We need a new kit for the science range: a small penguin that waddles along and beats its flippers, plus an igloo with a solar panel where it charges. Kids of 8 and up build it themselves. They leave it on the windowsill, pull the penguin off, and it sets off across the table by itself, with nothing to switch. The customer is the big toy chain: 60,000 kits a year, and every January they want a few percent off. So parts and tooling have to start at €4 a kit or less, before packaging, and the tools should stay simple enough that we can live with that.

What it has to do: 4 minutes of full sun should give about 3 minutes of walking on a smooth indoor floor. The panel must tip at least 25° so it can face a low sun. Built and docked, it has to fit a windowsill: 130 mm long, 110 wide and 95 high, however the panel and flippers are set. The penguin itself shouldn't be taller than 75 mm, and the whole thing should weigh less than 100 g.

Kids aren't gentle. Reckon with a 20 N shove when the penguin goes into the igloo, and 4 N on the tip of a flipper. The child gets no screws, no tools and no soldering. It has to pass EN 71 and EN IEC 62115, and whatever stores the charge must stay covered even if somebody pulls the penguin's body open. How it's made and who makes it is up to you.

The designer's answer:

**What the sun and the child ask for**

1. **Energy.** A 3 V, 30 mA panel gives 30 mA × 4 min = 2.0 mAh. Walking is estimated at 26 mA, so 3 minutes take 1.3 mAh. About 65 % of the charge must come back out. The panel gives 30 mA at 3 V; the diode and a charging pack may need more, which lowers the current, so it must be measured.

2. **A cell pack, not a capacitor.** 26 mA for 180 s is 4.7 C. A capacitor falling from 2.4 to 1.2 V would need 3.9 F, and the penguin would slow all the way. Two NiMH button cells, 2.4 V and 20 mAh, hold their voltage in a sleeve 12 mm across and 6.6 high.

**Walking without balancing**

3. **Two feet and two hidden wheels.** To stand on one foot, the sole would have to reach under the body's centre line. The legs run outside an 18.4 mm wide gearbox, so the soles would cross beneath it and collide. Instead, two 8.8 mm wheels stand 0.7 mm out of the flat underside at the rear. They and the lower foot carry the body, provided its mass centre stays inside their triangle; that has yet to be worked out.

4. **A crank and a slot for each leg.** A leg that only swings on a pivot drags forward as hard as it pushes back. Here the leg hangs on a crank pin with 3 mm throw, and its slot slides on a fixed peg 6.2 mm from the crank axis. It swings 2 × asin(3/6.2) = 58°. The toe goes about 3 mm below the wheels' line while pushing and more than 3 mm above it while returning. The cranks stand half a turn apart.

5. **Three gear stages.** The motor turns at 6,750 rpm under load and the crank should turn at 120, so the ratio is 56.25:1.
   - Two stages would need wheels of about 60 teeth, 30 mm across at module 0.5. The crank axis is only 10 mm above the underside, so the last wheel would go through the floor.
   - Stages of 8:30, 8:30 and 8:32 keep the last wheel at 16.7 mm.
   - The middle two gears are the same moulding in two colours, which saves a tool.
   - The centre lines lean, so the motor sits 26 mm above the crank instead of 29. This helps with the height limit.

6. **Torque.** Stalled, the crank gets 0.12 mN m × 56.25 × 0.6 = 4.0 mN m. At 6,750 of 10,000 rpm, 32.5 % of that is left: 1.3 mN m. Walking is estimated to take 1 mN m at most. The flippers add 0.3 N mm / 5.1 mm × 2 × 1.3 mm = 0.15 mN m. The margin is thin, so the walking torque must be measured before release.

7. **One link for both flippers.** An eccentric of 1.3 mm on the last gear moves a link up and down by 2.6 mm. A 2 mm steel shaft in its head presses both flippers' inner tabs, and their weight brings them back. The beat is 26°. A 4 N push down on a tip puts 4 × 30.7/6.2 = 20 N on that shaft. The link therefore has a sleeve 10 mm long, which leaves 9.8 mm of overhang and 250 MPa in the steel.

**Opening the body without exposing the cell**

8. **Two splits at right angles.** All gear shafts run across the penguin, so the gearbox splits left and right. The flippers' pivots run fore and aft, so the shells split front and rear and trap them. Neither split needs slides in the mould.

9. **The gearbox covers the cell.** Its halves continue upward as a hood over the pack. With the shells off, the pack is still shut in.

**Docking and starting**

10. **Two prongs.** They are 5.6 × 10.5 mm, 14.8 mm apart, and enter the door by 10.6 mm with 0.3 mm of play on each side. A brass strip under each prong meets a bronze leaf that it pushes down by about 0.4 mm. The dock holds the penguin 3.3 mm above its walking height, so the feet clear the table by 0.2 mm at their lowest. The ports' 0.4 mm of upright play over 10.6 mm can sink them by about 1.3 mm, so the ports must sit higher.

11. **The panel's voltage is the switch for now.** While the panel feeds the prongs, it holds a transistor off and the motor rests. Off the dock, the transistor turns on. A diode stops the cell from feeding the panel.

12. **A buttress behind the door.** A 20 N shove would otherwise hang on three 2 mm pegs. A rib on the base, 1.5 mm thick and 13.5 long at its foot, stands behind the contact holder. With the force at 20 mm height, its bending stress stays below 10 MPa.

**An igloo out of simple tools**

13. **Stacked at the block joints.** A one-piece igloo would have grooves running round it, and each would need slides. Split at those joints, it becomes a base with the lowest course, a middle course, a dome and a cap. Each opens straight, and the seams look like block joints. The €4 aim decides this.

14. **A ball for the panel.** A hinge would aim one way only. The tray sits on an 8.8 mm ball, and a foam ring squeezed by about a third holds it. The tray's estimated 9 g, about 5 mm above the ball's centre, needs 0.09 N × 5 mm × sin 36° = 0.26 mN m. The foam's friction is estimated at 4.

**How the pieces are made**

- Every plastic piece except the gears and cranks: injection-moulded ABS, with draft and walls mostly of 1.1 to 1.9 mm. Pegs of 2 mm press into six-sided holes 1.9 across the flats, which tolerate more variation than round ones. Each leg needs a slide for the grooves between its toes.
- Gears and cranks: injection-moulded acetal, for low friction. The crank shaft runs in holes in the ABS walls with a little grease, since it turns at only 120 rpm.
- Contacts: stamped brass and phosphor bronze, nickel plated.
- Foam ring: die cut. Board: FR4, etched and populated.

**Bought:** motor, cell pack, solar panel with leads, two push-on receptacles, and steel pins (three of 1.5 mm, one of 2 mm).

**Leads**

- Two run from the panel through the ball, stalk and dome to the dock contacts. The stalk's 2.7 mm bore passes the receptacles one at a time.
- Two run from the prongs to the board and two from the board to the motor. The factory solders these four.

**Assembly**

1. Press the pinion on the motor and the flipper shaft into its link, and hook the strips onto the prongs. Lay pins, link, output gear, red gear, motor, yellow gear, axle, plug and board, in that order, in the left gearbox half, then close it with the right half.
2. Press on wheels and cranks, and add the legs. Flats on the shaft set the cranks.
3. Press face and beak onto the front shell. Put gearbox and flippers into the rear shell and close.
4. Glue foam and panel to the tray's top, thread the leads, and close the tray round the ball.
5. Stack course, dome and cap. Add the door with its contacts, then the stalk, and push on the receptacles from below.
6. Press the base on last.

For service, the shells pull apart and the gearbox lifts out whole. The cell is soldered in and isn't meant to be replaced.

**Check against the brief**

| Target | Verdict |
|---|---|
| 3 min walk from 4 min sun | To be tested; needs 1.3 of at most 2.0 mAh |
| Panel tips 25° | Met: 36° to the rear; less toward the cap, so the child turns the igloo |
| 130 × 110 × 95 mm docked | Met: 115 × 96 × 85 at the worst panel and flipper positions |
| Penguin under 75 mm | Met: about 64 at most when walking, 65.5 above the table when docked |
| Under 100 g | Met by estimate: 80 g |
| 20 N docking shove | To be tested; the buttress is sound, the holder and the base's skin are unproven |
| 4 N on a flipper tip | To be tested; 17 MPa in the flipper's neck, but the link's sideways bending is still to be calculated |
| No screws, tools or soldering | Met in design; a child's press force is to be tested |
| Charge store covered with the body open | Met for the pack, with the hood above and the board below; missed for its two solder ends under the board, which can still be touched. The factory must weld pack and ends into a vented case, which costs a mould, a larger hood and, as the shells' upper pegs stand only 0.6 mm above the hood, a taller head; the 75 mm leave room for it |
| Starts by itself | Missed after a night in the dock, which leaves it flat; otherwise to be tested with the board |
| EN 71, EN IEC 62115 | Missed as it stands: push fits alone hold the cell's hood shut, so until that case is there a child can reach and swallow the button cells. Missed too because nothing ends the charge, and a full pack can overheat and vent. The rest is to be tested |
| €4 a kit | Not costed, and neither is the yearly few percent off; both need quotes for parts and tools. Served by moulds that need no slides apart from the legs', shared gears, cranks and wheels, and moulded bearings |

Trade-offs I accept:
- The child lifts the penguin about 3 mm to dock it.
- The foot openings let dust and water reach the inside.

Still open: a level panel can be spun round until its leads tear, since only their slack allows for that. The ball needs a stop against turning.

**Not yet fit for a day and a night on the windowsill**

Charging has no cut-off; the current only tapers as the pack nears the panel's open voltage. At 30 mA, 20 mAh are full in 40 minutes, and then the pack can overheat and vent. The board must end the charge there; how it tells a full pack in changing sun has to be worked out and tested. The sun also heats the pack in its black body, so charging must stop above the pack's temperature limit too.

Off the dock, the motor runs until the pack is flat, which can reverse one of the two cells. The board must cut it off earlier.

Docked in the dark, the penguin treads the air until it is flat. A small switch that the door presses must hold the motor off instead of the panel's voltage, without pushing the penguin out.

The model that follows doesn't have the cut-offs, the switch or the pack's case yet, and all three hold up its release.

design.py (build123d, millimetres) builds the pieces and their assembly, and ends with product, the parts list, where each made piece names the folder of its shop programs. Its other words: bodies: what moves as one, the first standing still; joins: how the copies of a body hold; joints: a tree, each at 0 in the pose drawn; holds_by: the pair that keeps a setting, or hand, or load; flexible: thin and springy; stops: copies that meet at the end of a range; loops: pins that close a linkage; couples: gears, screws, belts and cables; followers: pushed along until they touch; cables: drawn only; order: each copy with the way it comes from, and how far; show: about six seconds of the product at work; comes_out: pulls right out; along: threaded on before the wire is fixed; bends: pressed aside as the other moves; yearly: how many are made in a year; spec: the ratings, loads, sizes and flows of such a product; turn: leaves its place by turning; drives: what moves each axis. Part 1 of 2:

FILE: design.py
"""Kit: a walking penguin, docked by its two rear prongs in an igloo that carries the solar panel."""
import math
from bisect import bisect
from functools import cache

from build123d import *


# ---------------------------------------------------------------- mouldings and fits
DRAFT, FINE_DRAFT, SHUT_OFF = 1.0, 0.6, 3.0
PEG_D, PEG_LENGTH, BOSS_D, POST_D, SEAT = 2.0, 3.0, 4.2, 2.4, 2.8
PRESS, STEEL_PRESS, GRIP, SHAFT_GRIP = 0.04, 0.02, 0.1, 0.05  # in round holes, then across the flats of six-sided ones
RUN, SLIP, LEAD = 0.2, 0.1, 0.3
SEAM_GROOVE, CORNER = 0.3, 0.6  # CORNER: the radius between two walls

# ---------------------------------------------------------------- penguin's skin; it faces -x, and its seam is x = 0
HEIGHT, HEM_Z, PAST_SEAM = 65.5, 4.0, 0.4
BODY = [  # z, half width, depth of the front, depth of the back
    (3, 11.5, 2.4, 11.0), (4, 15.0, 5.5, 14.3), (5.2, 17.5, 8.7, 16.8), (6.5, 19.1, 11.4, 18.6), (8.5, 20.7, 14.9, 20.6), (11, 21.8, 17.8, 22.1),
    (15, 22.6, 20.6, 23.2), (20, 22.8, 22.3, 23.5), (26, 22.3, 23.0, 23.0), (32, 21.3, 22.1, 21.7),
    (37, 20.3, 20.0, 20.3), (42, 19.0, 18.4, 19.0), (47, 17.8, 18.6, 18.3), (52, 16.5, 18.4, 17.7),
    (57, 14.3, 16.7, 15.8), (61, 11.0, 13.2, 12.4), (64, 6.7, 8.0, 7.5)]
BELLY_FULLNESS, HEAD_FULLNESS, RUMP_FULLNESS, RUMP_Z = 2.35, 2.08, 3.0, 14.0
FRONT, BACK, LEFT, RIGHT = -1, 1, -1, 1
SHELL_WALL, FRONT_EXTRA, FLOOR_T = 1.5, 1.1, 1.1
SHELL_PEGS = [(19.3, 17.0, 0), (6.6, 60.3, 55)]  # y, z, direction of the wall
SHELL_BORES = (9.5, 5.5)
FACE_PROUD, FACE_SUNK, FACE_LAND, FACE_RIM, BIB_END = 0.15, 1.1, 0.8, 0.25, -10.0
CHEEK = [(0, 43.6), (3, 43.9), (5, 45), (5.6, 46.9), (4.4, 49.3), (2.8, 51.4), (2.3, 54.3), (3, 57), (4.6, 58.7),
         (6.8, 59.0), (9.3, 58.1), (11.4, 55.9), (13.1, 52.6), (14.3, 48.5), (14.5, 45.6), (13.7, 43.9), (10.6, 41.9)]
BIB = [CHEEK[-1], (13.3, 40.2), (15.3, 38.7), (16.6, 36.2), (17.3, 32.5), (17.5, 26), (17.3, 20), (16.7, 16.3),
       (15.1, 13.6), (12.6, 12.1), (10.4, 10.5), (9.6, 8), (9.4, 5)]
FACE_PEGS, FACE_BOSS = [(-9, 24), (9, 24), (0, 36.5), (0, 15.5)], 4.2
EYE_Y, EYE_Z, EYE_W, EYE_H, EYE_PROUD, EYE_CROWN = 8.7, 52.1, 4.0, 5.6, 0.65, 7.0
BEAK_X, BEAK_Z, BEAK_W, BEAK_H, BEAK_LENGTH = -17.7, 47.4, 8.6, 6.0, 5.0
BEAK_POST, CRUSH_RIB = (4.4, 2.2, 2.4), 1.0  # the post's width, height and length
BEAK_GATE, GATE_ROOM = (0, 2.05), (1.6, 0.9)  # on the beak's back, and the pocket in the shell that takes its stub
HATCH_Y, HATCH_Z = (8.3, 17.9), 13.9  # an opening for each foot
HIP_SLIT, HIP_SLIT_X = [(15.0, 10.5), (17.3, 10.5), (18.1, 20.3), (16.3, 20.3)], (-7.5, -17)  # the gap between belly and hip: y, z
HATCH_REAR, WHEEL_SLOT_Y, WHEEL_SLOT_Z = 3.4, 12.4, 9.8
KEEPER_Z, RIB, CHIN_RIB_Y, CHIN_RIB_END = (13.6, 22.0), 1.1, 5.0, -7.0

# ---------------------------------------------------------------- gear train, 56.25 : 1
MODULE, SHIFT, BACKLASH, FACE_WIDTH = 0.5, 0.3, 0.14, 2.0
ADDENDUM, DEDENDUM = 1.0, 1.3  # in modules
PINION_TEETH, WHEEL_TEETH, OUTPUT_TEETH = 8, 30, 32
RATIO = OUTPUT_TEETH * WHEEL_TEETH**2 / PINION_TEETH**3
PINION_LENGTH, MOTOR_PINION_LENGTH, THRUST = 5.6, 2.2, 0.3
THIN_D, THIN_LENGTH, THICK_D = 1.5, 18, 2.0
GEAR_PLAY, JOURNAL_PLAY = 0.1, 0.15  # on the diameter; at their worst the contact ratio stays over 1.1 and some backlash is left
THIN_END = THIN_LENGTH / 2 + SLIP
RED_WAY, YELLOW_WAY, MOTOR_WAY = 55, 92, 60  # from each shaft to the next
OUTPUT_Y, RED_Y, YELLOW_Y = -3.3, 2.1, 7.5  # the right face of each wheel
MOTOR_D, MOTOR_FLATS, MOTOR_LENGTH, MOTOR_SHAFT_D, MOTOR_SHAFT_FLAT = 8.0, 6.0, 13.0, 1.0, 0.2
VOLTS, MOTOR_OHMS, MOTOR_RPM, WALKING_RPM = 2.4, 39, 10000, 6750  # unloaded, and at its rated torque
STALL_TORQUE, GEARING_EFFICIENCY = 0.00012, 0.6  # N m


def polar(centre, radius, angle):
    return centre[0] + radius * math.cos(math.radians(angle)), centre[1] + radius * math.sin(math.radians(angle))


CRANK = (-1.0, 14.0)  # x, z, as for all shafts
RED = polar(CRANK, MODULE * (OUTPUT_TEETH + PINION_TEETH) / 2, RED_WAY)
YELLOW = polar(RED, MODULE * (WHEEL_TEETH + PINION_TEETH) / 2, YELLOW_WAY)
MOTOR = polar(YELLOW, MODULE * (WHEEL_TEETH + PINION_TEETH) / 2, MOTOR_WAY)

# ---------------------------------------------------------------- gearbox
BOX_IN, BOX_WALL, BOX_FRONT, BOX_REAR, BOX_CHIN_R, BOX_HEEL_R = 8.0, 1.2, -11.0, 16.2, 9.5, 4.7
BOX_OUT, MOTOR_Y = BOX_IN + BOX_WALL, MOTOR_LENGTH - BOX_IN
BOX_BOTTOM, GEAR_WINDOW = HEM_Z + FLOOR_T + LEAD, (4.2, 13.5)  # the window's rear and top
BOX_NAPE = MOTOR[0] + MOTOR_FLATS / 2 + SLIP + BOX_WALL
BOX_TOP = MOTOR[1] + MOTOR_D / 2 + SLIP + BOX_WALL
BOX_PEGS = [(-8.3, 25.0, 180), (-8.2, 39.0, 180), (13.6, 12.6, 0), (13.7, 27.9, 0)]  # x, z, direction of the wall
FRONT_TONGUES, REAR_TONGUES, TONGUE_W, TONGUE_RIB_W = (19.0, 33.0), (9.2, 41.0), 5.0, 9.0
WHEEL_D, WHEEL_PROUD, WHEEL_HUB, WHEEL_ROUND = 8.8, 0.7, 0.2, 0.5
AXLE, AXLE_LENGTH, AXLE_FLOAT = (11.8, HEM_Z - WHEEL_PROUD + WHEEL_D / 2), 22, 0.6
# Two wheels, sunk in the flat underside, and one foot carry the body
WHEEL_Y, WHEEL_W = AXLE_LENGTH / 2, (AXLE_LENGTH - AXLE_FLOAT) / 2 - BOX_OUT - WHEEL_HUB
BOARD_X, BOARD_Z, BOARD_LENGTH, BOARD_T, BOARD_TAB, BOARD_R, HEAD_ROOM = 0.7, 48.0, 22.0, 1.0, 4.4, 0.5, 8.0
CELL_D, CELL_H, CELL_X, CELL_LIFT, CELL_PIN, CELL_PIN_R, CELL_WAY = 12.0, 6.6, -2.0, 0.5, 0.7, 7.2, 60  # over its sleeve
WIRE_D, WIRE_HOLE, CELL_HOLE = 0.7, 0.7, 0.9
PLUG_PADS, MOTOR_PADS = [(9.3, 1.6), (9.3, 4.6)], [(9.3, -4.6), (9.3, -1.6)]
CELL_PADS = [polar((CELL_X, 0), CELL_PIN_R, CELL_WAY + turn) for turn in (180, 0)]
HOOD_X, HOOD_W = BOARD_X + CELL_X, CELL_D + 2 * (2 * RUN + BOX_WALL)
HOOD_Z = (BOARD_Z + BOARD_T + RUN, BOARD_Z + BOARD_T + CELL_LIFT + CELL_H + LEAD + BOX_WALL)
EAR_Z = BOX_TOP - 3

# ---------------------------------------------------------------- legs
THROW, CRANK_ANGLE, CRANK_D, CRANK_T = 3.0, 55, 8.6, 1.8
JOURNAL_D, STUB_D, STUB_FLAT, STUB_PRESS = 3.4, 2.5, 0.5, 0.06  # the output gear's own shaft
GUIDE_DISTANCE, GUIDE_WAY, SLOT_WAY = 6.2, 145, 120
GUIDE = polar(CRANK, GUIDE_DISTANCE, GUIDE_WAY)
CRANK_Y = BOX_OUT + RUN + SLIP
LEG_Y, LEG_T, LEG_W = CRANK_Y + CRANK_T + RUN, 2.0, 4.8
TOE, FOOT_LENGTH, FOOT_W, FOOT_H, TOE_GROOVE = (-13.5, -7.0), 7.5, 5.4, 3.7, 0.5  # the toe's tip, from the crank pin

# ---------------------------------------------------------------- flippers
ECCENTRIC, ECCENTRIC_D, STRAP, LINK_LENGTH, LINK_T, CROSS_LENGTH = 1.3, 7.4, 1.4, 27.0, 2.0, 28
LINK_EDGES, LINK_SLEEVE, LINK_RIB_T, LINK_RIB_START = (-1.7, 3.8), 8.0, 1.6, 10.2
LINK_Y = OUTPUT_Y - FACE_WIDTH - 0.3
CAM_LAG = 60
CAM_ANGLE = CRANK_ANGLE - CAM_LAG
CAM = polar(CRANK, ECCENTRIC, CAM_ANGLE)
CROSS_Z = CAM[1] + math.sqrt(LINK_LENGTH**2 - (CAM[0] - CRANK[0]) ** 2)
DROOP, FLIPPER_RANGE = 20, [-18.5, 39]  # between the ends of the shell's slot; the link beats them from -15 to 11
TAB_ARM, TAB_T, NOSE_R, NECK_T, PIVOT_D = 6.2, 1.8, 1.2, 2.7, 2.4
NECK_X, SLOT_Z = (-4.1, 2.0), (32.6, 39.4)
SHOULDER_Y, SHOULDER_Z = 17.3, CROSS_Z - THICK_D / 2 - NOSE_R - TAB_ARM * math.sin(math.radians(DROOP))
FLIPPER = [  # distance from the hinge, leading edge, trailing edge, height
    (4.7, -8.3, 7.1, 2.9), (6.2, -9.4, 7.3, 3.8), (9, -10.2, 7.2, 4.8), (12, -10.3, 7.2, 5.3), (15, -9.7, 7.4, 5.5),
    (18, -8.5, 7.7, 5.5), (21, -6.8, 7.8, 5.4), (24, -4.6, 7.9, 5.1), (27, -1.8, 7.8, 4.5), (29, 0.7, 7.6, 3.9),
    (30.2, 2.8, 7.1, 3.2), (30.7, 4.3, 6.4, 2.4)]
FLIPPER_WALL, FLIPPER_FULLNESS, FLIPPER_RIM, RIM_LEAN, CROWN_LEAN = 1.4, 2.2, 0.45, 5, 35  # the rim's share of the height

# ---------------------------------------------------------------- plug and dock
PRONG_Y, PRONG_W, PRONG_Z, PRONG_TIP, PRONG_WALL, PRONG_NOSE = 7.4, 5.6, (14.8, 25.3), 35.5, 1.15, 1.0
TOE_X = PRONG_TIP - PRONG_WALL
PLUG_X, BRIDGE_T = BOX_REAR + 0.15, PRONG_WALL + 0.3
STRIP_T, STRIP_R, STRIP_W, STRIP_HOOK, STRIP_TONGUE = 0.3, 0.3, 3.1, 3.0, 3.0
HOOK_LIP, HOOK_FLARE, HOOK_FREE = 0.7, 35, 6  # the hook's lead-in, and the degrees that it is bent further than it sits
PRONG_ROOMS, STRIP_GROOVE = [(17.9, 22.3), (23.4, 27.8), (28.9, TOE_X)], 0.35
PORT_W, PORT_Z = PRONG_W + 0.6, (PRONG_Z[0] - STRIP_T - RUN, PRONG_Z[1] + RUN)
DOOR_X, DOOR_T = 24.9, 1.4
DOOR_BACK = DOOR_X + DOOR_T
HOLDER_WALL, HOLDER_FLOOR, LEAF_STOP = 1.2, 10.8, (30.8, 13.1)
HOLDER_PEGS = [(-PRONG_Y, 8.7), (PRONG_Y, 8.7), (0, 29.0)]
LEAF_T, LEAF_W, LEAF_R, LEAF_TAIL_Z, LEAF_KNEE_Z, LEAF_HOLE = 0.2, 4.2, 0.4, 6.25, 12.85, PEG_D + 0.15
LEAF_TAIL, LEAF_RAMP, LEAF_TIP, LEAF_RISE, LEAF_FALL = 4.4, 5.1, 1.6, 23, 25
BLADE_W, BLADE_LENGTH = 1.5, 4.2  # takes a push-on receptacle for 1.5 x 0.2 blades
RECEPTACLE, BARREL_D, BARREL_LENGTH = (4.6, 2.0, 1.3), 1.2, 3.4
RECEPTACLE_X = DOOR_BACK + LEAF_TAIL

# ---------------------------------------------------------------- igloo; azimuths run from the door round the left side
IGLOO_X, BASE_X, BASE_H, BASE_WALL = 51.0, 46.0, 6.0, 1.7
SNOW = [  # azimuth, radius at the floor, radius of the flat top
    (0, 37.0, 24.5), (11, 36.0, 25.4), (21, 33.7, 27.0), (32, 35.0, 28.7), (43, 36.4, 29.8), (54, 34.8, 27.8),
    (65, 32.8, 25.0), (76, 34.5, 24.8), (87, 36.4, 25.8), (97, 35.3, 26.4), (108, 33.8, 27.0), (119, 35.3, 27.2),
    (130, 37.0, 27.2), (141, 36.2, 27.0), (152, 34.8, 26.8), (166, 35.7, 26.5), (180, 36.5, 26.5)]
BANK = [(0, 0), (0.2, 0.04), (0.45, 0.2), (0.7, 0.46), (0.9, 0.76), (1, 1)]  # share of the height, share of the way in
STEP_W, STEP_DEPTH, STEP_Z = 16.0, 0.5, 1.5  # the path trodden up to the door
WELL_X, WELL_W, WELL_DEPTH = (30.2, 42.0), 3.2, 0.6  # room for the receptacles
BUTTRESS_END, BUTTRESS_Z = 41.0, 22.0
DOME_R, DOME_WALL, COURSES = 25.9, 1.9, (19.9, 39.9)  # the courses are stacked mouldings, which meet at these heights
VAULT = [(24.9, COURSES[1]), (24.3, 43.0), (22.8, 46.5), (19.8, 50.8), (15.9, 53.9)]
CAP = [(15.7, 55.1), (14.0, 56.7), (10.6, 59.0), (6.0, 60.7), (0, 61.4)]
CAP_JOINT = [(14.9, 54.3), (15.7, 54.7)]
DECK_Z, DECK_T = CAP_JOINT[0][1], 1.6  # the dome's flat top under the cap
CEILING = [(VAULT[0][0] - DOME_WALL, COURSES[1]), (21.1, 45.6), (18.4, 49.5), (14.6, DECK_Z - DECK_T)]
CAP_CEILING = [(13.6, DECK_Z), (12.7, 55.7), (9.8, 57.7), (5.6, 59.2), (0, 59.9)]
SKIRT_D, SKIRT_WALL, SKIRT_LENGTH = 19.0, 1.0, 2.2  # under the cap
JOINT_W, JOINT_DEPTH, SAG, SAG_X = 0.9, 0.7, 1.0, (-9.5, 1.8)  # the bevel on top of a course; the dip in the lower joint
GAPS = [((103, 165), 2.4, 1.6), ((68, 180), 2.8, 1.3), ((35, 105), 2.6, 1.8)]  # for each course: azimuths, width above, width below
GAP_DEPTH = 0.7
DOME_PEGS, DOME_PEG_R, DOORWAY_END = (58, 135, 225, 302), 19.6, -15.0
ARCH_X, ARCH_BOW, ARCH_Z, ARCH_OUT, ARCH_IN, ARCH_WALL, ARCH_EDGE = 21.0, 70.0, 30.9, 20.2, 12.9, 1.6, 0.7
ARCH_JOINTS, ARCH_GAP, COLLAR_END = (28, 90, 152), 0.6, 31.5
ARCH_TAB_Y, ARCH_TAB_W, ARCH_TAB_Z = 8.0, 4.0, 3.6

# ---------------------------------------------------------------- panel
BALL, BALL_D, STALK_D, STALK_BORE, STALK_LENGTH = (66.0, 0, 64.3), 8.8, 4.6, 2.7, 10.7  # the bore, which passes the receptacles
TURRET_D, TURRET_Z = 6.8, 59.5
TURRET_X, STALK_FOOT = BALL[0] - IGLOO_X, BALL[2] - STALK_LENGTH
AIM = (26, 11, -3)
PANEL_RANGE = {"tilt": [-18, 14], "lean": [-7, 60], "turn": [-27, 160]}  # until the tray meets the cap, or its seat the stalk
TRAY_W, TRAY_L, TRAY_FULLNESS, TRAY_SEAM, TRAY_TOP, TRAY_WALL = 34.0, 45.8, 5.4, 4.3, 7.5, 1.2
DISH = [(TRAY_SEAM, 0), (3.4, 0.2), (2.5, 1.1), (1.7, 3.0), (1.1, 5.6), (0.65, 8.1), (0.3, 10.5)]  # height, inset
DISH_ROOM = [(TRAY_SEAM + 0.3, TRAY_WALL), (3.9, 1.45), (3.4, 2.1), (2.8, 3.7), (2.3, 5.9), (1.85, 8.3), (DISH[-1][0] + TRAY_WALL, 10.7)]
BEZEL = [(TRAY_SEAM, 0), (5.5, 0.05), (6.5, 0.4), (7.2, 1.0), (TRAY_TOP, 1.7)]
TRAY_PEGS = [(x, y) for x in (-8, 8) for y in (-11, 11)]
SOCKET_LIP, BALL_TOP, BALL_SWING, BALL_GATE = 1.6, 3.8, 36, 0.5  # a flat on the ball sinks the gate's stub
SOCKET_MOUTH, SOCKET_RIM, SOCKET_R = 0.95, 1.6, 7.0  # at full swing the mouth lies flat on the stalk
PANEL_W, PANEL_L, PANEL_T, PANEL_SUNK, LEAD_HOLE = 24.6, 37.6, 2.3, 1.0, 4.0
SPONGE_D, SPONGE_HOLE, SPONGE_T = 13.0, 5.6, 3.0
POCKET_Z = TRAY_TOP - PANEL_SUNK
SPONGE_Z = POCKET_Z - TRAY_WALL - SPONGE_T


# ================================================================ features
def tan(angle):
    return math.tan(math.radians(angle))


def turned(profile, start, end):
    """A solid of revolution: (radius, distance) pairs along the line from start toward end."""
    face = Face(Wire.make_polygon([(r, 0, z) for r, z in [(0, profile[0][1]), *profile, (0, profile[-1][1])]]))
    return Plane(start, z_dir=Vector(end) - Vector(start)) * Solid.revolve(face, 360, Axis.Z)


def stud(d, start, end, draft=0.0):
    """A boss or pin, d across at its end and wider toward its root."""
    length = (Vector(end) - Vector(start)).length
    return turned([(d / 2 + length * tan(draft), 0), (d / 2, length)], start, end)


def peg(start, end, d=PEG_D):
    """A pin with a lead-in at its end."""
    length = (Vector(end) - Vector(start)).length
    return turned([(d / 2, 0), (d / 2, length - LEAD), (d / 2 - LEAD / 2, length)], start, end)


def bore_steps(start, end, seat):
    """A hole's (depth, extra width): a lead-in, a straight seat, and past the seat the draft."""
    length = (Vector(end) - Vector(start)).length
    rest = [(seat, 0), (length, -2 * (length - seat) * tan(DRAFT))] if length > seat + 0.8 else [(length, 0)]
    return [(0, LEAD), (LEAD, 0), *rest]


def socket(start, end, d):
    return turned([((d + more) / 2, depth) for depth, more in bore_steps(start, end, SEAT)], start, end)


def hexagon(across_flats):
    with BuildSketch() as plan:
        RegularPolygon(across_flats / 2, 6, major_radius=False)
    return plan.sketch


def hex_hole(start, end, across_flats, steps):
    """A six-sided hole; its flats crush into its corners, so it bears more interference than a round one."""
    rings = [Pos(0, 0, depth) * hexagon(across_flats + more).wire() for depth, more in steps]
    return Plane(start, z_dir=Vector(end) - Vector(start)) * Solid.make_loft(rings, ruled=True)


def hex_socket(start, end, across_flats=PEG_D - GRIP, seat=SEAT):
    return hex_hole(start, end, across_flats, bore_steps(start, end, seat))


def shaft_seat(start, end, d):
    """A long hole that narrows by the draft to a straight seat at its far end."""
    length = (Vector(end) - Vector(start)).length
    mouth = d / 2 + (length - PEG_LENGTH) * tan(FINE_DRAFT)
    return turned([(mouth + LEAD / 2, 0), (mouth, LEAD), (d / 2, length - PEG_LENGTH + LEAD), (d / 2, length)], start, end)


def block(x, y, z):
    """A box between two values on each axis."""
    x, y, z = sorted(x), sorted(y), sorted(z)
    return Solid.make_box(x[1] - x[0], y[1] - y[0], z[1] - z[0], Plane((x[0], y[0], z[0])))


def blade(y, z, start, end, draft=FINE_DRAFT):
    """A rectangle at x = start that runs on to x = end and narrows by the draft (widens, if that is negative)."""
    (y0, y1), less = sorted(y), abs(end - start) * tan(draft)
    ring = lambda x, d: Wire.make_polygon([(x, y0 + d, z[0] + d), (x, y1 - d, z[0] + d), (x, y1 - d, z[1] - d), (x, y0 + d, z[1] - d)])
    return Solid.make_loft([ring(start, 0), ring(end, less)], ruled=True)


def blade_y(x, z, start, end, draft):
    """The same, running along y."""
    return Rot(0, 0, 90) * blade((-x[0], -x[1]), z, start, end, draft)


def hollow(plan, depth, way):
    """The room inside a moulding: the plan drawn that way with draft, and rounded where the walls meet the floor."""
    with BuildPart() as room:
        extrude(plan, depth, dir=way, taper=FINE_DRAFT)
        fillet(faces().sort_by(Axis((0, 0, 0), way))[-1].edges(), CORNER)
    return room.part


def about(middle, size):
    return middle - size / 2, middle + size / 2


def at_y(spot, y):
    return spot[0], y, spot[1]


def across(y):
    """The side view's plane at that y; its normal points to -y."""
    return Plane.XZ.offset(-y)


def full_arc(a, b, fullness, count=14):
    """Points on half an oval, from (a, 0) over (0, b) to (-a, 0); fullness 2 is an ellipse."""
    turns = [math.pi * k / count for k in range(count + 1)]
    radii = [(abs(math.cos(t)) ** fullness + abs(math.sin(t)) ** fullness) ** (-1 / fullness) for t in turns]
    return [(a * r * math.cos(t), b * r * math.sin(t)) for t, r in zip(turns, radii)]


def half_section(points, plane, lean):
    """A smooth arch through those points, closed by a line; both ends lean in for draft."""
    spots = [plane.from_local_coords(p) for p in points]
    step = (spots[1] - spots[0]).length
    ways = [(plane.y_dir * way - plane.x_dir * tan(lean)) * step for way in (1, -1)]
    curve = Edge.make_spline(spots, ways, parameters=list(range(len(spots))), scale=False)
    return Wire([curve, Edge.make_line(spots[-1], spots[0])])


def ring_through(points, z):
    return Wire([Edge.make_spline([Vector(x, y, z) for x, y in points], periodic=True, parameters=list(range(len(points) + 1)))])


# ================================================================ penguin's skin
@cache
def contour(column, inset):
    """One column of BODY as a close row of (size, z) points, that far under the skin."""
    line = Edge.make_spline([Vector(row[column], row[0]) for row in BODY] + [Vector(0, HEIGHT)], [Vector(0.97, 0.24), Vector(-1, 0)], scale=False)
    return [line.position_at(k / 400) + line.tangent_at(k / 400).rotate(Axis.Z, 90) * inset for k in range(401)]


def size_at(column, z, inset=0.0):
    line = contour(column, inset)
    k = min(max(bisect([p.Y for p in line], z), 1), len(line) - 1)
    a, b = line[k - 1], line[k]
    return a.X + (b.X - a.X) * (z - a.Y) / (b.Y - a.Y)


def fullness_at(z, side=FRONT):
    rump = (RUMP_FULLNESS - BELLY_FULLNESS) * max((RUMP_Z - z) / (RUMP_Z - HEM_Z), 0) ** 2 * (side == BACK)
    return rump + HEAD_FULLNESS + (BELLY_FULLNESS - HEAD_FULLNESS) * (1 + math.cos(math.pi * min(z / HEIGHT, 1))) / 2


def skin_x(y, z, inset=0.0):
    """Where the front lies at y, z."""
    n = fullness_at(z)
    return PAST_SEAM - (size_at(2, z, inset) + PAST_SEAM) * (1 - abs(y / size_at(1, z, inset)) ** n) ** (1 / n)


@cache
def half_body(side, inset=0.0):
    """The front or back of the penguin as a solid, that far under the skin; it runs a little past the seam."""
    line = [p for p in contour(1, inset) if p.X >= 1.2]
    levels = [line[round(k * (len(line) - 1) / 29)].Y for k in range(30)]
    sections = []
    for z in levels:
        arc = full_arc(size_at(1, z, inset), size_at(2 if side == FRONT else 3, z, inset) + PAST_SEAM, fullness_at(z, side))
        sections.append(half_section(arc, Plane((-side * PAST_SEAM, 0, z), (0, 1, 0), (0, 0, -side)), 0.8))
    return Solid.make_loft(sections)


def face_prism(grow=0.0):
    """The outline of the white face and belly, drawn through the front."""
    half = CHEEK + BIB[1:]
    line = [Vector(-half[1][0], half[1][1]), *map(Vector, half), Vector(half[-1][0], 0)]
    grown = [b + (c - a).normalized().rotate(Axis.Z, 90) * grow for a, b, c in zip(line, line[1:], line[2:])]
    cheek, bib = grown[:len(CHEEK)], grown[len(CHEEK) - 1:]
    other = lambda points: [Vector(-p.X, p.Y) for p in points]
    with BuildPart() as prism:
        with BuildSketch(Plane.YZ.offset(-30)):
            with BuildLine():
                Spline(other(cheek[:0:-1]) + cheek)
                Spline(bib)
                Spline(other(bib))
                Line(bib[-1], other(bib)[-1])
            make_face()
        extrude(amount=27, dir=(1, 0, 0))
    return prism.part


def face_land():
    """What lies behind the hem's end and behind the land that blunts the back edges of the white panel."""
    with BuildPart() as behind:
        with BuildSketch(Plane.XZ):
            with BuildLine():
                land = [(skin_x(y, z, FACE_SUNK) - FACE_LAND, z) for y, z in BIB[8:1:-1] + CHEEK[14:9:-1]]
                Spline(land)
                Polyline(land[-1], (land[-1][0], HEIGHT), (0, HEIGHT), (0, 0), (BIB_END, 0), (BIB_END, land[0][1]), land[0])
            make_face()
        extrude(amount=20, both=True)
    return behind.part


def eye_prism(side, grow=0.0):
    with BuildPart() as prism:
        with BuildSketch(Plane.YZ.offset(skin_x(EYE_Y, EYE_Z) - 4)):
            with Locations((side * EYE_Y, EYE_Z)):
                Ellipse(EYE_W / 2 + grow, EYE_H / 2 + grow)
        extrude(amount=7.6)
    return prism.part


def eye_crown(side):
    """The ball whose skin is the eye's."""
    spot = lambda y, z: Vector(skin_x(y, z), side * y, z)
    middle = spot(EYE_Y, EYE_Z)
    inward = (spot(EYE_Y + 1, EYE_Z) - spot(EYE_Y - 1, EYE_Z)).cross(spot(EYE_Y, EYE_Z + 1) - spot(EYE_Y, EYE_Z - 1)).normalized() * side
    return Pos(middle + inward * (EYE_CROWN - EYE_PROUD)) * Solid.make_sphere(EYE_CROWN)


def shell_bosses(side):
    """The bosses for the shells' pegs and the flippers' pivots; they run from the seam, or from beside the flipper's neck, into the wall."""
    pivot_x = NECK_X[side == BACK] + side * RUN
    with BuildPart() as bosses:
        for x, d, (y, z, way) in [(0, POST_D if side == FRONT else BOSS_D, spot) for spot in SHELL_PEGS] + [(pivot_x, PIVOT_D + 2.2, (SHOULDER_Y, SHOULDER_Z, 0))]:
            with BuildSketch(Plane.YZ.offset(x)):
                with Locations(polar((y, z), 2, way)):
                    SlotCenterToCenter(4, d, rotation=way)
            extrude(amount=16, dir=(side, 0, 0), taper=-DRAFT)
        mirror(about=Plane.XZ)
    return bosses.part


def tongue_ribs(side):
    """Shelves whose tongues enter the gearbox and hold it."""
    with BuildPart() as ribs:
        for z in FRONT_TONGUES if side == FRONT else REAR_TONGUES:
            wall = BOX_FRONT if side == FRONT else BOX_NAPE if z > YELLOW[1] else BOX_REAR
            add(blade(about(0, TONGUE_W), about(z, RIB), wall - side * (BOX_WALL - RUN), wall + side * SLIP, 0))
            root = side * (size_at(2 if side == FRONT else 3, z, 1.3) - 0.4 * (side == FRONT))
            add(blade(about(0, TONGUE_RIB_W), about(z, RIB), wall + side * SLIP, root, -FINE_DRAFT) & half_body(side, 1.3))
    return ribs.part


def chin_ribs():
    """Two ribs behind the belly's tongue cradle the gearbox, and shut the light out from between the feet."""
    with BuildPart() as ribs:
        add([blade(about(y * CHIN_RIB_Y, RIB), (HEM_Z, HATCH_Z), CHIN_RIB_END, -20, -FINE_DRAFT) for y in (LEFT, RIGHT)])
        extrude(Plane.XZ * gearbox_plan(-SLIP), BOX_OUT, both=True, mode=Mode.SUBTRACT)
    return ribs.solids()


def flipper_slots(side):
    return [blade((y * (SHOULDER_Y - 3), y * 25), SLOT_Z, -side, NECK_X[side == BACK] + side * RUN, SHUT_OFF) for y in (LEFT, RIGHT)]


def under_floor(side, rise=0.0):
    """What lies under the flat underside, or under a level that far above it."""
    return blade(about(0, HEIGHT), (-HEIGHT, HEM_Z + rise), -2 * side, 26 * side, -FINE_DRAFT)


def hatches(side):
    """The openings in the underside: one for each foot, which runs on into a slot for the wheel."""
    if side == BACK:
        return [blade((y * HATCH_Y[0], y * outer), (0, WHEEL_SLOT_Z), -1, end, SHUT_OFF)
                for y in (LEFT, RIGHT) for outer, end in ((HATCH_Y[1], HATCH_REAR), (WHEEL_SLOT_Y, BOX_REAR + 4))]
    with BuildPart() as openings:
        with BuildSketch(Plane.YZ.offset(1)):
            with Locations((HATCH_Y[0], HATCH_Z)):
                Rectangle(HATCH_Y[1] - HATCH_Y[0], 20, align=(Align.MIN, Align.MAX))
            fillet(vertices().group_by(Axis.Y)[-1], 2.5)
        extrude(amount=26, dir=(-1, 0, 0), taper=SHUT_OFF)
        mirror(about=Plane.XZ)
    return openings.solids()


def hip_slits():
    """The hatch runs up behind the belly's edges."""
    with BuildPart() as slits:
        with BuildSketch(Plane.YZ.offset(HIP_SLIT_X[0])):
            Polygon(*HIP_SLIT, align=None)
        extrude(amount=HIP_SLIT_X[0] - HIP_SLIT_X[1], dir=(-1, 0, 0), taper=SHUT_OFF)
        mirror(about=Plane.XZ)
    return slits.solids()


def prong_windows():
    return [blade(about(y * PRONG_Y, PRONG_W + RUN), PORT_Z, 24.5, 16, -SHUT_OFF) for y in (LEFT, RIGHT)]


def beak_post():
    """The post's section: an oval with six crush ribs."""
    x, y = ((size + GRIP - CRUSH_RIB) / 2 for size in BEAK_POST[:2])
    with BuildSketch() as plan:
        Ellipse(*[(size - RUN) / 2 for size in BEAK_POST[:2]])
        with Locations([(way * x, 0) for way in (-1, 1)] + [(a * x / 2, b * y) for a in (-1, 1) for b in (-1, 1)]):
            Circle(CRUSH_RIB / 2)
    return plan.sketch


@cache
def make_front_shell():
    seat = Plane((BEAK_X, 0, BEAK_Z), (0, 1, 0), (-1, 0, 0))
    keeper_y = LEG_Y + LEG_T + RUN + 0.2
    with BuildPart() as room:
        add(Pos(FRONT_EXTRA, 0, 0) * half_body(FRONT, SHELL_WALL))
        add([under_floor(FRONT, FLOOR_T), shell_bosses(FRONT), *chin_ribs()], mode=Mode.SUBTRACT)
        # ribs that keep the legs on their pins
        add([blade((y * keeper_y, y * (keeper_y + RIB)), KEEPER_Z, 0, -20, -FINE_DRAFT) for y in (LEFT, RIGHT)], mode=Mode.SUBTRACT)
        add([stud(BOSS_D, (-24, y, z), (skin_x(y, z) + FACE_BOSS, y, z), DRAFT) for y, z in FACE_PEGS], mode=Mode.SUBTRACT)
    with BuildPart() as recess:
        add(face_prism(RUN))
        add([half_body(FRONT, FACE_SUNK), Pos(RUN, 0, 0) * face_land()], mode=Mode.SUBTRACT)
        add([eye_prism(y) & eye_crown(y) for y in (LEFT, RIGHT)], mode=Mode.SUBTRACT)
    with BuildPart() as shell:
        add(half_body(FRONT))
        split(bisect_by=Plane.YZ, keep=Keep.BOTTOM)
        add(recess.part, mode=Mode.SUBTRACT)
        rim = [(skin_x(y, z), side * y, z) for (y, z), side in ((CHEEK[9], LEFT), (BIB[5], LEFT), (BIB[5], RIGHT))]
        fillet([edges().sort_by_distance(spot)[0] for spot in rim], FACE_RIM)  # the recess meets the skin at a slant
        add([eye_prism(y) & eye_crown(y) for y in (LEFT, RIGHT)])
        add(room.part, mode=Mode.SUBTRACT)
        add([under_floor(FRONT), *hatches(FRONT), *flipper_slots(FRONT)], mode=Mode.SUBTRACT)
        add(hip_slits(), mode=Mode.SUBTRACT)
        add(tongue_ribs(FRONT))
        with BuildSketch(seat):
            Ellipse(BEAK_W / 2 + SLIP, BEAK_H / 2 + SLIP)
        extrude(amount=2, mode=Mode.SUBTRACT)
        add(seat * stud(GATE_ROOM[0], (*BEAK_GATE, 0), (*BEAK_GATE, -GATE_ROOM[1])), mode=Mode.SUBTRACT)
        extrude(seat * beak_post(), BEAK_POST[2])
        add([hex_socket((skin_x(y, z, FACE_SUNK) - 0.6, y, z), (skin_x(y, z) + FACE_BOSS + SLIP, y, z), seat=FACE_BOSS) for y, z in FACE_PEGS], mode=Mode.SUBTRACT)
        for y in (LEFT, RIGHT):
            add([peg((0, y * b, z), (PEG_LENGTH, y * b, z)) for b, z, _ in SHELL_PEGS])
            add(socket((NECK_X[0] - RUN, y * SHOULDER_Y, SHOULDER_Z), (NECK_X[0] - PEG_LENGTH, y * SHOULDER_Y, SHOULDER_Z), PIVOT_D + RUN), mode=Mode.SUBTRACT)
    return shell.part


@cache
def make_rear_shell():
    with BuildPart() as room:
        add(half_body(BACK, SHELL_WALL))
        add([under_floor(BACK, FLOOR_T), shell_bosses(BACK)], mode=Mode.SUBTRACT)
    with BuildPart() as shell:
        add(half_body(BACK))
        split(bisect_by=Plane.YZ, keep=Keep.TOP)
        add(room.part, mode=Mode.SUBTRACT)
        add(block((-1, SEAM_GROOVE), about(0, HEIGHT), (0, HEIGHT + 1)) - half_body(BACK, SEAM_GROOVE), mode=Mode.SUBTRACT)
        add([under_floor(BACK), *hatches(BACK), *flipper_slots(BACK), *prong_windows()], mode=Mode.SUBTRACT)
        add(tongue_ribs(BACK))
        for y in (LEFT, RIGHT):
            add([hex_socket((0, y * b, z), (depth, y * b, z)) for (b, z, _), depth in zip(SHELL_PEGS, SHELL_BORES)], mode=Mode.SUBTRACT)
            add(socket((NECK_X[1] + RUN, y * SHOULDER_Y, SHOULDER_Z), (NECK_X[1] + PEG_LENGTH + 2, y * SHOULDER_Y, SHOULDER_Z), PIVOT_D + RUN), mode=Mode.SUBTRACT)
    return shell.part


@cache
def make_face_panel():
    with BuildPart() as panel:
        add(half_body(FRONT, -FACE_PROUD))
        add(face_prism(), mode=Mode.INTERSECT)
        add(half_body(FRONT, FACE_SUNK - 0.03), mode=Mode.SUBTRACT)
        add(face_land(), mode=Mode.SUBTRACT)
        add([eye_prism(y, RUN) for y in (LEFT, RIGHT)], mode=Mode.SUBTRACT)
        add([peg((skin_x(y, z, 0.6), y, z), (skin_x(y, z) + FACE_BOSS - RUN, y, z)) for y, z in FACE_PEGS])
    return panel.part


@cache
def make_beak():
    shares = [(0, 1), (0.2, 0.96), (0.42, 0.87), (0.64, 0.72), (0.83, 0.52), (0.95, 0.3), (1, 0.1)]
    with BuildPart() as beak:
        for along, size in shares:
            with BuildSketch(Plane.XY.offset(along * BEAK_LENGTH)):
                Ellipse(size * BEAK_W / 2, size * BEAK_H / 2)
        loft()
        with BuildSketch():
            SlotOverall(*BEAK_POST[:2])
        extrude(amount=BEAK_POST[2] + RUN, mode=Mode.SUBTRACT)
    return beak.part


def flipper_section(span, front, rear, height):
    """An upright rim all round, and a crown that meets it in a crease."""
    plane, half, rim = Plane(((front + rear) / 2, span, 0), (1, 0, 0), (0, -1, 0)), (rear - front) / 2, FLIPPER_RIM * height
    arc = [(x, rim + z) for x, z in full_arc(half - rim * tan(RIM_LEAN), height - rim, FLIPPER_FULLNESS, 8)]
    spots = [plane.from_local_coords(p) for p in arc]
    ways = [(plane.z_dir.cross(plane.x_dir) * way - plane.x_dir * tan(CROWN_LEAN)).normalized() * (spots[1] - spots[0]).length for way in (1, -1)]
    foot = [plane.from_local_coords((way * half, 0)) for way in (-1, 1)]
    crown = Edge.make_spline(spots, ways, parameters=list(range(len(spots))), scale=False)
    return Wire([crown, Edge.make_line(spots[-1], foot[0]), Edge.make_line(*foot), Edge.make_line(foot[1], spots[0])])


def flipper_blade(inset=0.0):
    return Solid.make_loft([flipper_section(s, a + inset, b - inset, h - inset) for s, a, b, h in (FLIPPER[1:-3] if inset else FLIPPER)])


@cache
def make_right_flipper():
    with BuildPart() as flipper:
        add(flipper_blade())
        with BuildSketch(Plane.YZ.offset(NECK_X[0])):  # neck, hub and tab
            with BuildLine():
                low, top = -TAB_T / 2, NECK_T - TAB_T / 2
                Polyline((-TAB_ARM, low), (FLIPPER[0][0], low), (FLIPPER[1][0], 0), (FLIPPER[1][0], top), (0, top), (-TAB_ARM, -low), close=True)
            make_face()
            Circle(PIVOT_D / 2 + 0.3)
            with Locations((-TAB_ARM, 0)):
                Circle(NOSE_R)
        extrude(amount=NECK_X[1] - NECK_X[0], dir=(1, 0, 0))
        add([peg((x, 0, 0), (x + way * (PEG_LENGTH - 0.5), 0, 0), PIVOT_D) for x, way in zip(NECK_X, (FRONT, BACK))])
        add(Pos(0, 0.2, 0) * flipper_blade(FLIPPER_WALL), mode=Mode.SUBTRACT)
    return flipper.part


@cache
def make_left_flipper():
    with BuildPart() as flipper:
        add(mirror(make_right_flipper(), Plane.XZ, mode=Mode.PRIVATE))
    return flipper.part


# ================================================================ gears, cranks and legs; each is built along z
def teeth(count, shift):
    """An involute outline, 20 degrees, with a tooth on +x; the wheels give the backlash."""
    pitch = MODULE * count / 2
    base, root, tip = pitch * math.cos(math.radians(20)), pitch + MODULE * (shift - DEDENDUM), pitch + MODULE * (shift + ADDENDUM)
    involute = lambda r: math.tan(math.acos(base / r)) - math.acos(base / r)
    thick = MODULE * (math.pi / 2 + 2 * shift * tan(20)) - BACKLASH * (shift < 0)
    half = lambda r: math.degrees(thick / 2 / pitch + involute(pitch) - involute(max(r, base)))
    radii = [max(base, root) + (tip - max(base, root)) * k for k in (0, 0.5, 1)]
    edges = []
    for k in range(count):
        turn = 360 * k / count
        for way in (-1, 1):
            flank = [polar((0, 0), r, turn + way * half(r)) for r in radii]
            edges.append(Edge.make_three_point_arc(*flank))
            if root < base:
                edges.append(Edge.make_line(polar((0, 0), root, turn + way * half(root)), flank[0]))
        edges.append(Edge.make_line(polar((0, 0), tip, turn - half(tip)), polar((0, 0), tip, turn + half(tip))))
        edges.append(Edge.make_line(polar((0, 0), root, turn + half(root)), polar((0, 0), root, turn + 360 / count - half(root))))
    return Face(Wire(edges))


def shaft_flat(start, end):
    """What the motor's D-cut shaft gives up, and the pinion fills."""
    return block((MOTOR_SHAFT_D / 2 - MOTOR_SHAFT_FLAT, MOTOR_SHAFT_D), about(0, MOTOR_SHAFT_D), (start, end))


@cache
def make_pinion():
    with BuildPart() as pinion:
        extrude(teeth(PINION_TEETH, SHIFT), MOTOR_PINION_LENGTH, dir=(0, 0, 1))
        add(socket((0, 0, MOTOR_PINION_LENGTH), (0, 0, 0), MOTOR_SHAFT_D - STEEL_PRESS), mode=Mode.SUBTRACT)
        add(shaft_flat(0, MOTOR_PINION_LENGTH - LEAD))
    return pinion.part


@cache
def make_compound_gear():
    bore = (THIN_D + GEAR_PLAY) / 2
    with BuildPart() as gear:
        extrude(teeth(WHEEL_TEETH, -SHIFT), FACE_WIDTH, dir=(0, 0, 1))
        extrude(Pos(0, 0, FACE_WIDTH) * teeth(PINION_TEETH, SHIFT), PINION_LENGTH, dir=(0, 0, 1))
        add(turned([(bore + LEAD / 2, 0), (bore, LEAD), (bore, FACE_WIDTH + PINION_LENGTH)], (0, 0, 0), (0, 0, 1)), mode=Mode.SUBTRACT)
    return gear.part


def d_shape(stations, d):
    """A D-shaped pin with its flat toward +y, through (z, extra width) stations."""
    rings = []
    for z, more in stations:
        r = (d + more) / 2
        ends = [(way * math.sqrt(r**2 - (r - STUB_FLAT) ** 2), r - STUB_FLAT, z) for way in (-1, 1)]
        rings.append(Wire([Edge.make_three_point_arc(ends[0], (0, -r, z), ends[1]), Edge.make_line(ends[1], ends[0])]))
    return Solid.make_loft(rings, ruled=True)


@cache
def make_output_gear():
    """Wheel, eccentric and shaft in one. Each crank stops on a journal's end, and the stubs' flats set the two half a turn apart."""
    top, journal, r = BOX_IN - RUN + OUTPUT_Y, CRANK_Y - BOX_IN, JOURNAL_D / 2
    left, right = OUTPUT_Y + CRANK_Y, OUTPUT_Y - CRANK_Y
    with BuildPart() as gear:
        extrude(teeth(OUTPUT_TEETH, -SHIFT), FACE_WIDTH, dir=(0, 0, 1))
        add(peg((ECCENTRIC, 0, FACE_WIDTH), (ECCENTRIC, 0, top), ECCENTRIC_D))
        with BuildSketch(Plane.XY.offset(top)):  # cores the eccentric
            with Locations((ECCENTRIC, 0)):
                Circle(ECCENTRIC_D / 2 - 0.95)
            Circle(r, mode=Mode.SUBTRACT)
            split(bisect_by=Plane.YZ.offset(0.1))
        extrude(amount=FACE_WIDTH / 2 - top, mode=Mode.SUBTRACT)
        add(stud(JOURNAL_D, (0, 0, 0), (0, 0, left)))
        add(turned([(r - (right + journal) * tan(FINE_DRAFT), 0), (r, -right - journal), (r, -right)], (0, 0, 0), (0, 0, -1)))
        for end, way in ((left, 1), (right, -1)):
            stub = d_shape([(end, 0), (end + way * (CRANK_T - SLIP - LEAD), 0), (end + way * (CRANK_T - SLIP), -LEAD)], STUB_D + STUB_PRESS)
            add(stub, rotation=(0, 0, CAM_LAG))
    return gear.part


@cache
def make_crank_wheel():
    with BuildPart() as wheel:
        Cylinder(CRANK_D / 2, CRANK_T, align=(Align.CENTER, Align.CENTER, Align.MIN))
        add(peg((THROW, 0, CRANK_T), (THROW, 0, CRANK_T + RUN + LEG_T)))
        add(d_shape([(0, LEAD), (LEAD, 0), (CRANK_T, 0)], STUB_D), mode=Mode.SUBTRACT)
    return wheel.part


@cache
def make_flipper_link():
    """Its long sleeve and the rib under it bear a press on either flipper."""
    sleeve, taper = BOSS_D / 2, LINK_SLEEVE + LINK_T - SEAT
    mouth = 2 * taper * tan(FINE_DRAFT)
    bore = [(0, mouth + LEAD), (LEAD, mouth), (taper, 0), (taper + SEAT, 0)]
    with BuildPart() as link:
        with BuildSketch():
            Circle(ECCENTRIC_D / 2 + STRAP)
            Polygon((0, LINK_EDGES[0]), (LINK_LENGTH, LINK_EDGES[0]), (LINK_LENGTH, sleeve), (LINK_LENGTH / 2, LINK_EDGES[1]), (0, LINK_EDGES[1]), align=None)
            with Locations((LINK_LENGTH, 0)):
                Circle(sleeve + 0.2)
            fillet(vertices().filter_by(lambda v: 0 < v.X < LINK_LENGTH / 2 and abs(math.hypot(v.X, v.Y) - ECCENTRIC_D / 2 - STRAP) < 0.01), 1.5)
            Circle((ECCENTRIC_D + RUN) / 2, mode=Mode.SUBTRACT)
        extrude(amount=LINK_T)
        add(stud(BOSS_D, (LINK_LENGTH, 0, 0), (LINK_LENGTH, 0, -LINK_SLEEVE), FINE_DRAFT))
        add(web([(0, LINK_RIB_START, LINK_LENGTH, LINK_RIB_T), (0.5 - LINK_SLEEVE, LINK_LENGTH - sleeve - 1, LINK_LENGTH, LINK_RIB_T - RUN)]))
        add(hex_hole((LINK_LENGTH, 0, -LINK_SLEEVE), (LINK_LENGTH, 0, LINK_T), THICK_D - SHAFT_GRIP, bore), mode=Mode.SUBTRACT)
    return link.part

def toes():
    """Three rounded toes: their cross-section, swung from the instep down to the sole."""
    width, x, z = FOOT_W / 3, TOE[0] + FOOT_H, TOE[1]
    with BuildPart() as front:
        with BuildSketch(Plane((x, z, 0), (0, 1, 0), (1, 0, 0))) as section:
            with BuildLine():
                for k in range(3):
                    ThreePointArc((FOOT_H - TOE_GROOVE, k * width), (FOOT_H, (k + 0.5) * width), (FOOT_H - TOE_GROOVE, (k + 1) * width))
                Polyline((FOOT_H - TOE_GROOVE, FOOT_W), (0, FOOT_W), (0, 0), (FOOT_H - TOE_GROOVE, 0))
            make_face()
        revolve(axis=Axis((x, z, 0), (0, 0, 1)), revolution_arc=90)
        extrude(section.sketch, FOOT_LENGTH - FOOT_H, dir=(1, 0, 0))
    return front.part


def leg_eyes(grow=0.0):
    """The hole for the crank pin and the slot for the guide pin."""
    with BuildSketch() as eyes:
        Circle((PEG_D + RUN + grow) / 2)
        with Locations(polar((0, 0), GUIDE_DISTANCE, SLOT_WAY)):
            SlotCenterToCenter(2 * (THROW + SLIP), PEG_D + RUN + grow, rotation=SLOT_WAY)
    return eyes.sketch


@cache
def make_left_leg():
    heel = TOE[0] + FOOT_LENGTH
    with BuildPart() as leg:
        with BuildSketch():  # the shank and its slotted arm
            with Locations(polar((0, 0), (GUIDE_DISTANCE + THROW) / 2, SLOT_WAY)):
                SlotCenterToCenter(GUIDE_DISTANCE + THROW, LEG_W, rotation=SLOT_WAY)
            Polygon((heel, TOE[1]), (heel + 1.5, TOE[1]), polar((0, 0), LEG_W / 2 - SLIP, -35), (0, 0),
                    polar((0, 0), LEG_W / 2 - SLIP, 165), (heel, TOE[1] + FOOT_H - TOE_GROOVE), align=None)
            add(leg_eyes(), mode=Mode.SUBTRACT)
        extrude(amount=LEG_T)
        add(toes())
    return leg.part


@cache
def make_right_leg():
    with BuildPart() as leg:
        add(mirror(make_left_leg(), Plane.XY, mode=Mode.PRIVATE))
    return leg.part


@cache
def make_ground_wheel():
    """Pressed on flush with the shaft's end, it leaves the axle its end float; the shell's slot keeps it on."""
    with BuildPart() as wheel:
        Cylinder(WHEEL_D / 2, WHEEL_W, align=(Align.CENTER, Align.CENTER, Align.MIN))
        fillet(wheel.edges().filter_by(GeomType.CIRCLE), WHEEL_ROUND)
        add(stud(THIN_D + 2, (0, 0, WHEEL_W), (0, 0, WHEEL_W + WHEEL_HUB)))
        add(hex_socket((0, 0, WHEEL_W + WHEEL_HUB), (0, 0, 0), THIN_D - SHAFT_GRIP), mode=Mode.SUBTRACT)
    return wheel.part


def dowel(d, length):
    """ISO 2338."""
    with BuildPart() as pin:
        Cylinder(d / 2, length, align=(Align.CENTER, Align.CENTER, Align.MIN))
        chamfer(pin.edges().filter_by(GeomType.CIRCLE), d / 10)
    return pin.part


def make_thin_shaft():
    return dowel(THIN_D, THIN_LENGTH)


def make_wheel_shaft():
    return dowel(THIN_D, AXLE_LENGTH)


def make_flipper_shaft():
    return dowel(THICK_D, CROSS_LENGTH)


# ================================================================ gearbox
def gearbox_plan(inset=0.0):
    front, rear, nape, bottom, top = BOX_FRONT + inset, BOX_REAR - inset, BOX_NAPE - inset, BOX_BOTTOM + inset, BOX_TOP - inset
    step = YELLOW[1] + 1 - inset * 0.41
    corners = [((front, bottom), BOX_CHIN_R - inset), ((rear, bottom), BOX_HEEL_R - inset), ((rear, step), 2.5 - inset),
               ((nape, step + rear - nape), 1.5 + inset), ((nape, top), 2 - inset), ((front, top), 5 - inset)]
    with BuildSketch() as plan:
        Polygon([spot for spot, _ in corners], align=None)
        for spot, radius in corners:
            fillet(plan.vertices().sort_by_distance(spot)[0], radius)
    return plan.sketch


def gearbox_notches():
    """What the left half's rim gives up: an opening for the link's head, and seats for the plug and the shells' tongues."""
    notch = lambda x, z, depth: blade_y(x, z, -depth, 1, -SHUT_OFF)
    rim = lambda x: about(x, 2 * BOX_WALL + 0.6)
    seat = lambda x, z: notch(rim(x), about(z, RIB + RUN), (TONGUE_W + RUN) / 2)
    return [notch(about(BOARD_X, HEAD_ROOM), (BOX_TOP - BOX_WALL - 0.5, BOARD_Z), BOX_IN),
            notch(rim(BOX_REAR), (PRONG_Z[0] - 0.05, PRONG_Z[1] + 0.05), PRONG_WALL / 2 + 0.45),
            *[seat(BOX_FRONT, z) for z in FRONT_TONGUES], *[seat(BOX_NAPE if z > YELLOW[1] else BOX_REAR, z) for z in REAR_TONGUES]]


def gearbox_windows():
    """Openings in the left wall that both halves have: slot for the flipper shaft, seat of the board."""
    with BuildPart() as windows:
        with BuildSketch(across(-BOX_IN + 0.5)):
            with Locations((CRANK[0], CRANK[1] + LINK_LENGTH)):
                SlotCenterToCenter(2 * ECCENTRIC + 0.4, THICK_D + RUN, rotation=90)
            with Locations((BOARD_X, BOARD_Z + (BOARD_T + RUN) / 2)):
                Rectangle(BOARD_TAB + BOARD_R + RUN, BOARD_T + RUN)
        extrude(amount=BOX_WALL + 1)
    return windows.part


def hood_plan(inset=0.0):
    """The hood over the cell, in the side view."""
    with BuildSketch() as plan:
        with Locations((HOOD_X, HOOD_Z[1] - inset)):
            Rectangle(HOOD_W - 2 * inset, HOOD_Z[1] - EAR_Z - inset, align=(Align.CENTER, Align.MAX))
        fillet(vertices(), BOX_WALL + 1 - inset)
    return plan.sketch


def board_room(spare=0.0):
    """The open storey under the hood, in which the board lies."""
    ring = lambda y, grow, top: Wire.make_polygon([(HOOD_X + a * (HOOD_W / 2 + spare + grow), y, z) for a, z in ((-1, low - grow), (1, low - grow), (1, top), (-1, top))])
    low, depth = EAR_Z - spare, BOX_IN + 1
    return Solid.make_loft([ring(-BOX_IN, 0, HOOD_Z[0]), ring(1, depth * tan(SHUT_OFF), HOOD_Z[0] + depth * tan(SHUT_OFF))], ruled=True)


@cache
def gearbox_tub(boss_d):
    """The left half, with what the right half shares with it."""
    with BuildPart() as room:
        add(hollow(Plane.XZ * gearbox_plan(BOX_WALL), BOX_IN, (0, -1, 0)))
        for x, z, way in BOX_PEGS:
            with BuildSketch(Plane.XZ):
                with Locations(polar((x, z), 1.5, way)):
                    SlotCenterToCenter(3, boss_d)
            extrude(amount=BOX_IN, taper=-FINE_DRAFT, mode=Mode.SUBTRACT)
        with BuildSketch(across(SEAT - BOX_OUT)):
            with Locations((AXLE[0] - BOSS_D / 2, AXLE[1] + BOSS_D / 2)):
                RectangleRounded(2 * BOSS_D, 2 * BOSS_D, BOSS_D / 2, align=(Align.MIN, Align.MAX))
        extrude(amount=BOX_IN, mode=Mode.SUBTRACT)
    with BuildPart() as hood:  # shuts the cell in, and carries the board
        extrude(Plane.XZ * hood_plan(), BOX_OUT, dir=(0, -1, 0), taper=FINE_DRAFT)
        add(hollow(Plane.XZ * hood_plan(BOX_WALL), BOX_IN, (0, -1, 0)), mode=Mode.SUBTRACT)
        add(board_room(1), mode=Mode.SUBTRACT)
    with BuildPart() as tub:
        extrude(Plane.XZ * gearbox_plan(), BOX_IN, dir=(0, -1, 0), taper=-FINE_DRAFT)  # under the hood the top's draft runs the other way
        add(board_room(), mode=Mode.INTERSECT)
        extrude(Plane.XZ * gearbox_plan(), BOX_OUT, dir=(0, -1, 0), taper=FINE_DRAFT)
        add(room.part, mode=Mode.SUBTRACT)
        add(hood.part)
        add([stud(THIN_D + 2, at_y(shaft, -BOX_OUT), at_y(shaft, -THIN_END - 1), DRAFT) for shaft in (RED, YELLOW)])
        add(stud(PEG_D + 1, at_y(GUIDE, -BOX_OUT), at_y(GUIDE, -LEG_Y + RUN)))
        add(peg(at_y(GUIDE, -LEG_Y + RUN), at_y(GUIDE, -LEG_Y - LEG_T)))
        add([*gearbox_notches(), gearbox_windows()], mode=Mode.SUBTRACT)
        add(socket(at_y(AXLE, SEAT - BOX_OUT), at_y(AXLE, -BOX_OUT), THIN_D + RUN), mode=Mode.SUBTRACT)
        add(socket(at_y(CRANK, -BOX_IN), at_y(CRANK, -BOX_OUT), JOURNAL_D + JOURNAL_PLAY), mode=Mode.SUBTRACT)
    return tub.part


def motor_window():
    return block(about(MOTOR[0], 3), (-BOX_IN + 0.5, -BOX_OUT - 1), about(MOTOR[1], 6))


def gear_window():
    """The output gear's teeth stand in the left half's bottom; the shells' floor covers them."""
    return blade_y((BOX_FRONT - 1, GEAR_WINDOW[0]), (BOX_BOTTOM - 1, GEAR_WINDOW[1]), OUTPUT_Y - FACE_WIDTH - 0.6, 1, -SHUT_OFF)


def lead_slit():
    """From the rim to the motor's window, so that the motor goes in with its leads on."""
    return blade_y(about(MOTOR[0] - 1.3, WIRE_D + 0.5), (MOTOR[1] + 2, BOX_TOP + 1), -BOX_OUT - 0.5, 1, -SHUT_OFF)


@cache
def make_left_gearbox():
    with BuildPart() as half:
        add(gearbox_tub(BOSS_D - 0.1))
        with BuildSketch(Plane.XZ):  # the motor's cradle: two ribs, with the rim's corner
            x, z = MOTOR[0] - MOTOR_FLATS / 2 - SLIP, MOTOR[1] - MOTOR_D / 2 - SLIP
            Polygon((x - RIB, BOX_TOP - 0.6), (x - RIB, z - RIB), (BOX_NAPE - 0.6, z - RIB), (BOX_NAPE - 0.6, z), (x, z), (x, BOX_TOP - 0.6), align=None)
        extrude(amount=BOX_IN + 0.3, dir=(0, -1, 0), taper=-FINE_DRAFT)
        with BuildSketch(Plane.XZ):  # its walls meet the floor square, so that the motor's back lies flat
            with Locations(MOTOR):
                RectangleRounded(MOTOR_FLATS + 2 * SLIP, MOTOR_D + 2 * SLIP, CORNER)
        extrude(amount=BOX_IN, dir=(0, -1, 0), taper=FINE_DRAFT, mode=Mode.SUBTRACT)
        for shaft, face in ((RED, RED_Y), (YELLOW, YELLOW_Y)):
            end = at_y(shaft, face - FACE_WIDTH - PINION_LENGTH - RUN)
            add(stud(THIN_D + 2, at_y(shaft, -BOX_IN), end, FINE_DRAFT))
            add(shaft_seat(end, at_y(shaft, -THIN_END), THIN_D - STEEL_PRESS), mode=Mode.SUBTRACT)
        add([motor_window(), gear_window(), lead_slit()], mode=Mode.SUBTRACT)
        add([hex_socket((x, 0, z), (x, -2 * PEG_LENGTH, z)) for x, z, _ in BOX_PEGS], mode=Mode.SUBTRACT)
    return half.part


@cache
def make_right_gearbox():
    with BuildPart() as half:
        add(mirror(gearbox_tub(POST_D), Plane.XZ, mode=Mode.PRIVATE))
        for (x, z), y in ((polar(CRANK, 4.6, -90), OUTPUT_Y + RUN), (polar(RED, 1.6, -90), RED_Y + RUN), (polar(MOTOR, MOTOR_D / 2 - 0.3, 90), MOTOR_Y + 0.05)):
            with BuildSketch(across(y)):  # ribs that bear on the output gear, the red gear and the motor's face
                with Locations((x, z)):
                    Rectangle(3.6, 1.3)
            extrude(amount=BOX_IN + 0.3 - y, dir=(0, 1, 0), taper=-FINE_DRAFT)
        add(stud(THIN_D + 2, at_y(YELLOW, BOX_IN), at_y(YELLOW, YELLOW_Y + RUN)))
        add([socket(at_y(shaft, y), at_y(shaft, THIN_END), THIN_D - STEEL_PRESS) for shaft, y in ((RED, BOX_IN), (YELLOW, YELLOW_Y + RUN))], mode=Mode.SUBTRACT)
        add([peg((x, 0, z), (x, -PEG_LENGTH, z)) for x, z, _ in BOX_PEGS])
    return half.part


# ================================================================ electrics
def make_motor():
    """K10 frame; the front face is z = 0 and the shaft points to +z."""
    with BuildPart() as motor:
        with BuildSketch():
            Circle(MOTOR_D / 2)
            Rectangle(MOTOR_FLATS, MOTOR_D, mode=Mode.INTERSECT)
        extrude(amount=-MOTOR_LENGTH)
        add([block((-0.6, 0.6), about(y, 0.3), (-MOTOR_LENGTH, -MOTOR_LENGTH - 2)) for y in (-2, 2)])
        add(stud(MOTOR_SHAFT_D + 0.04, (0, 0, 0), (0, 0, 1.5 - MOTOR_LENGTH)), mode=Mode.SUBTRACT)
    return motor.part
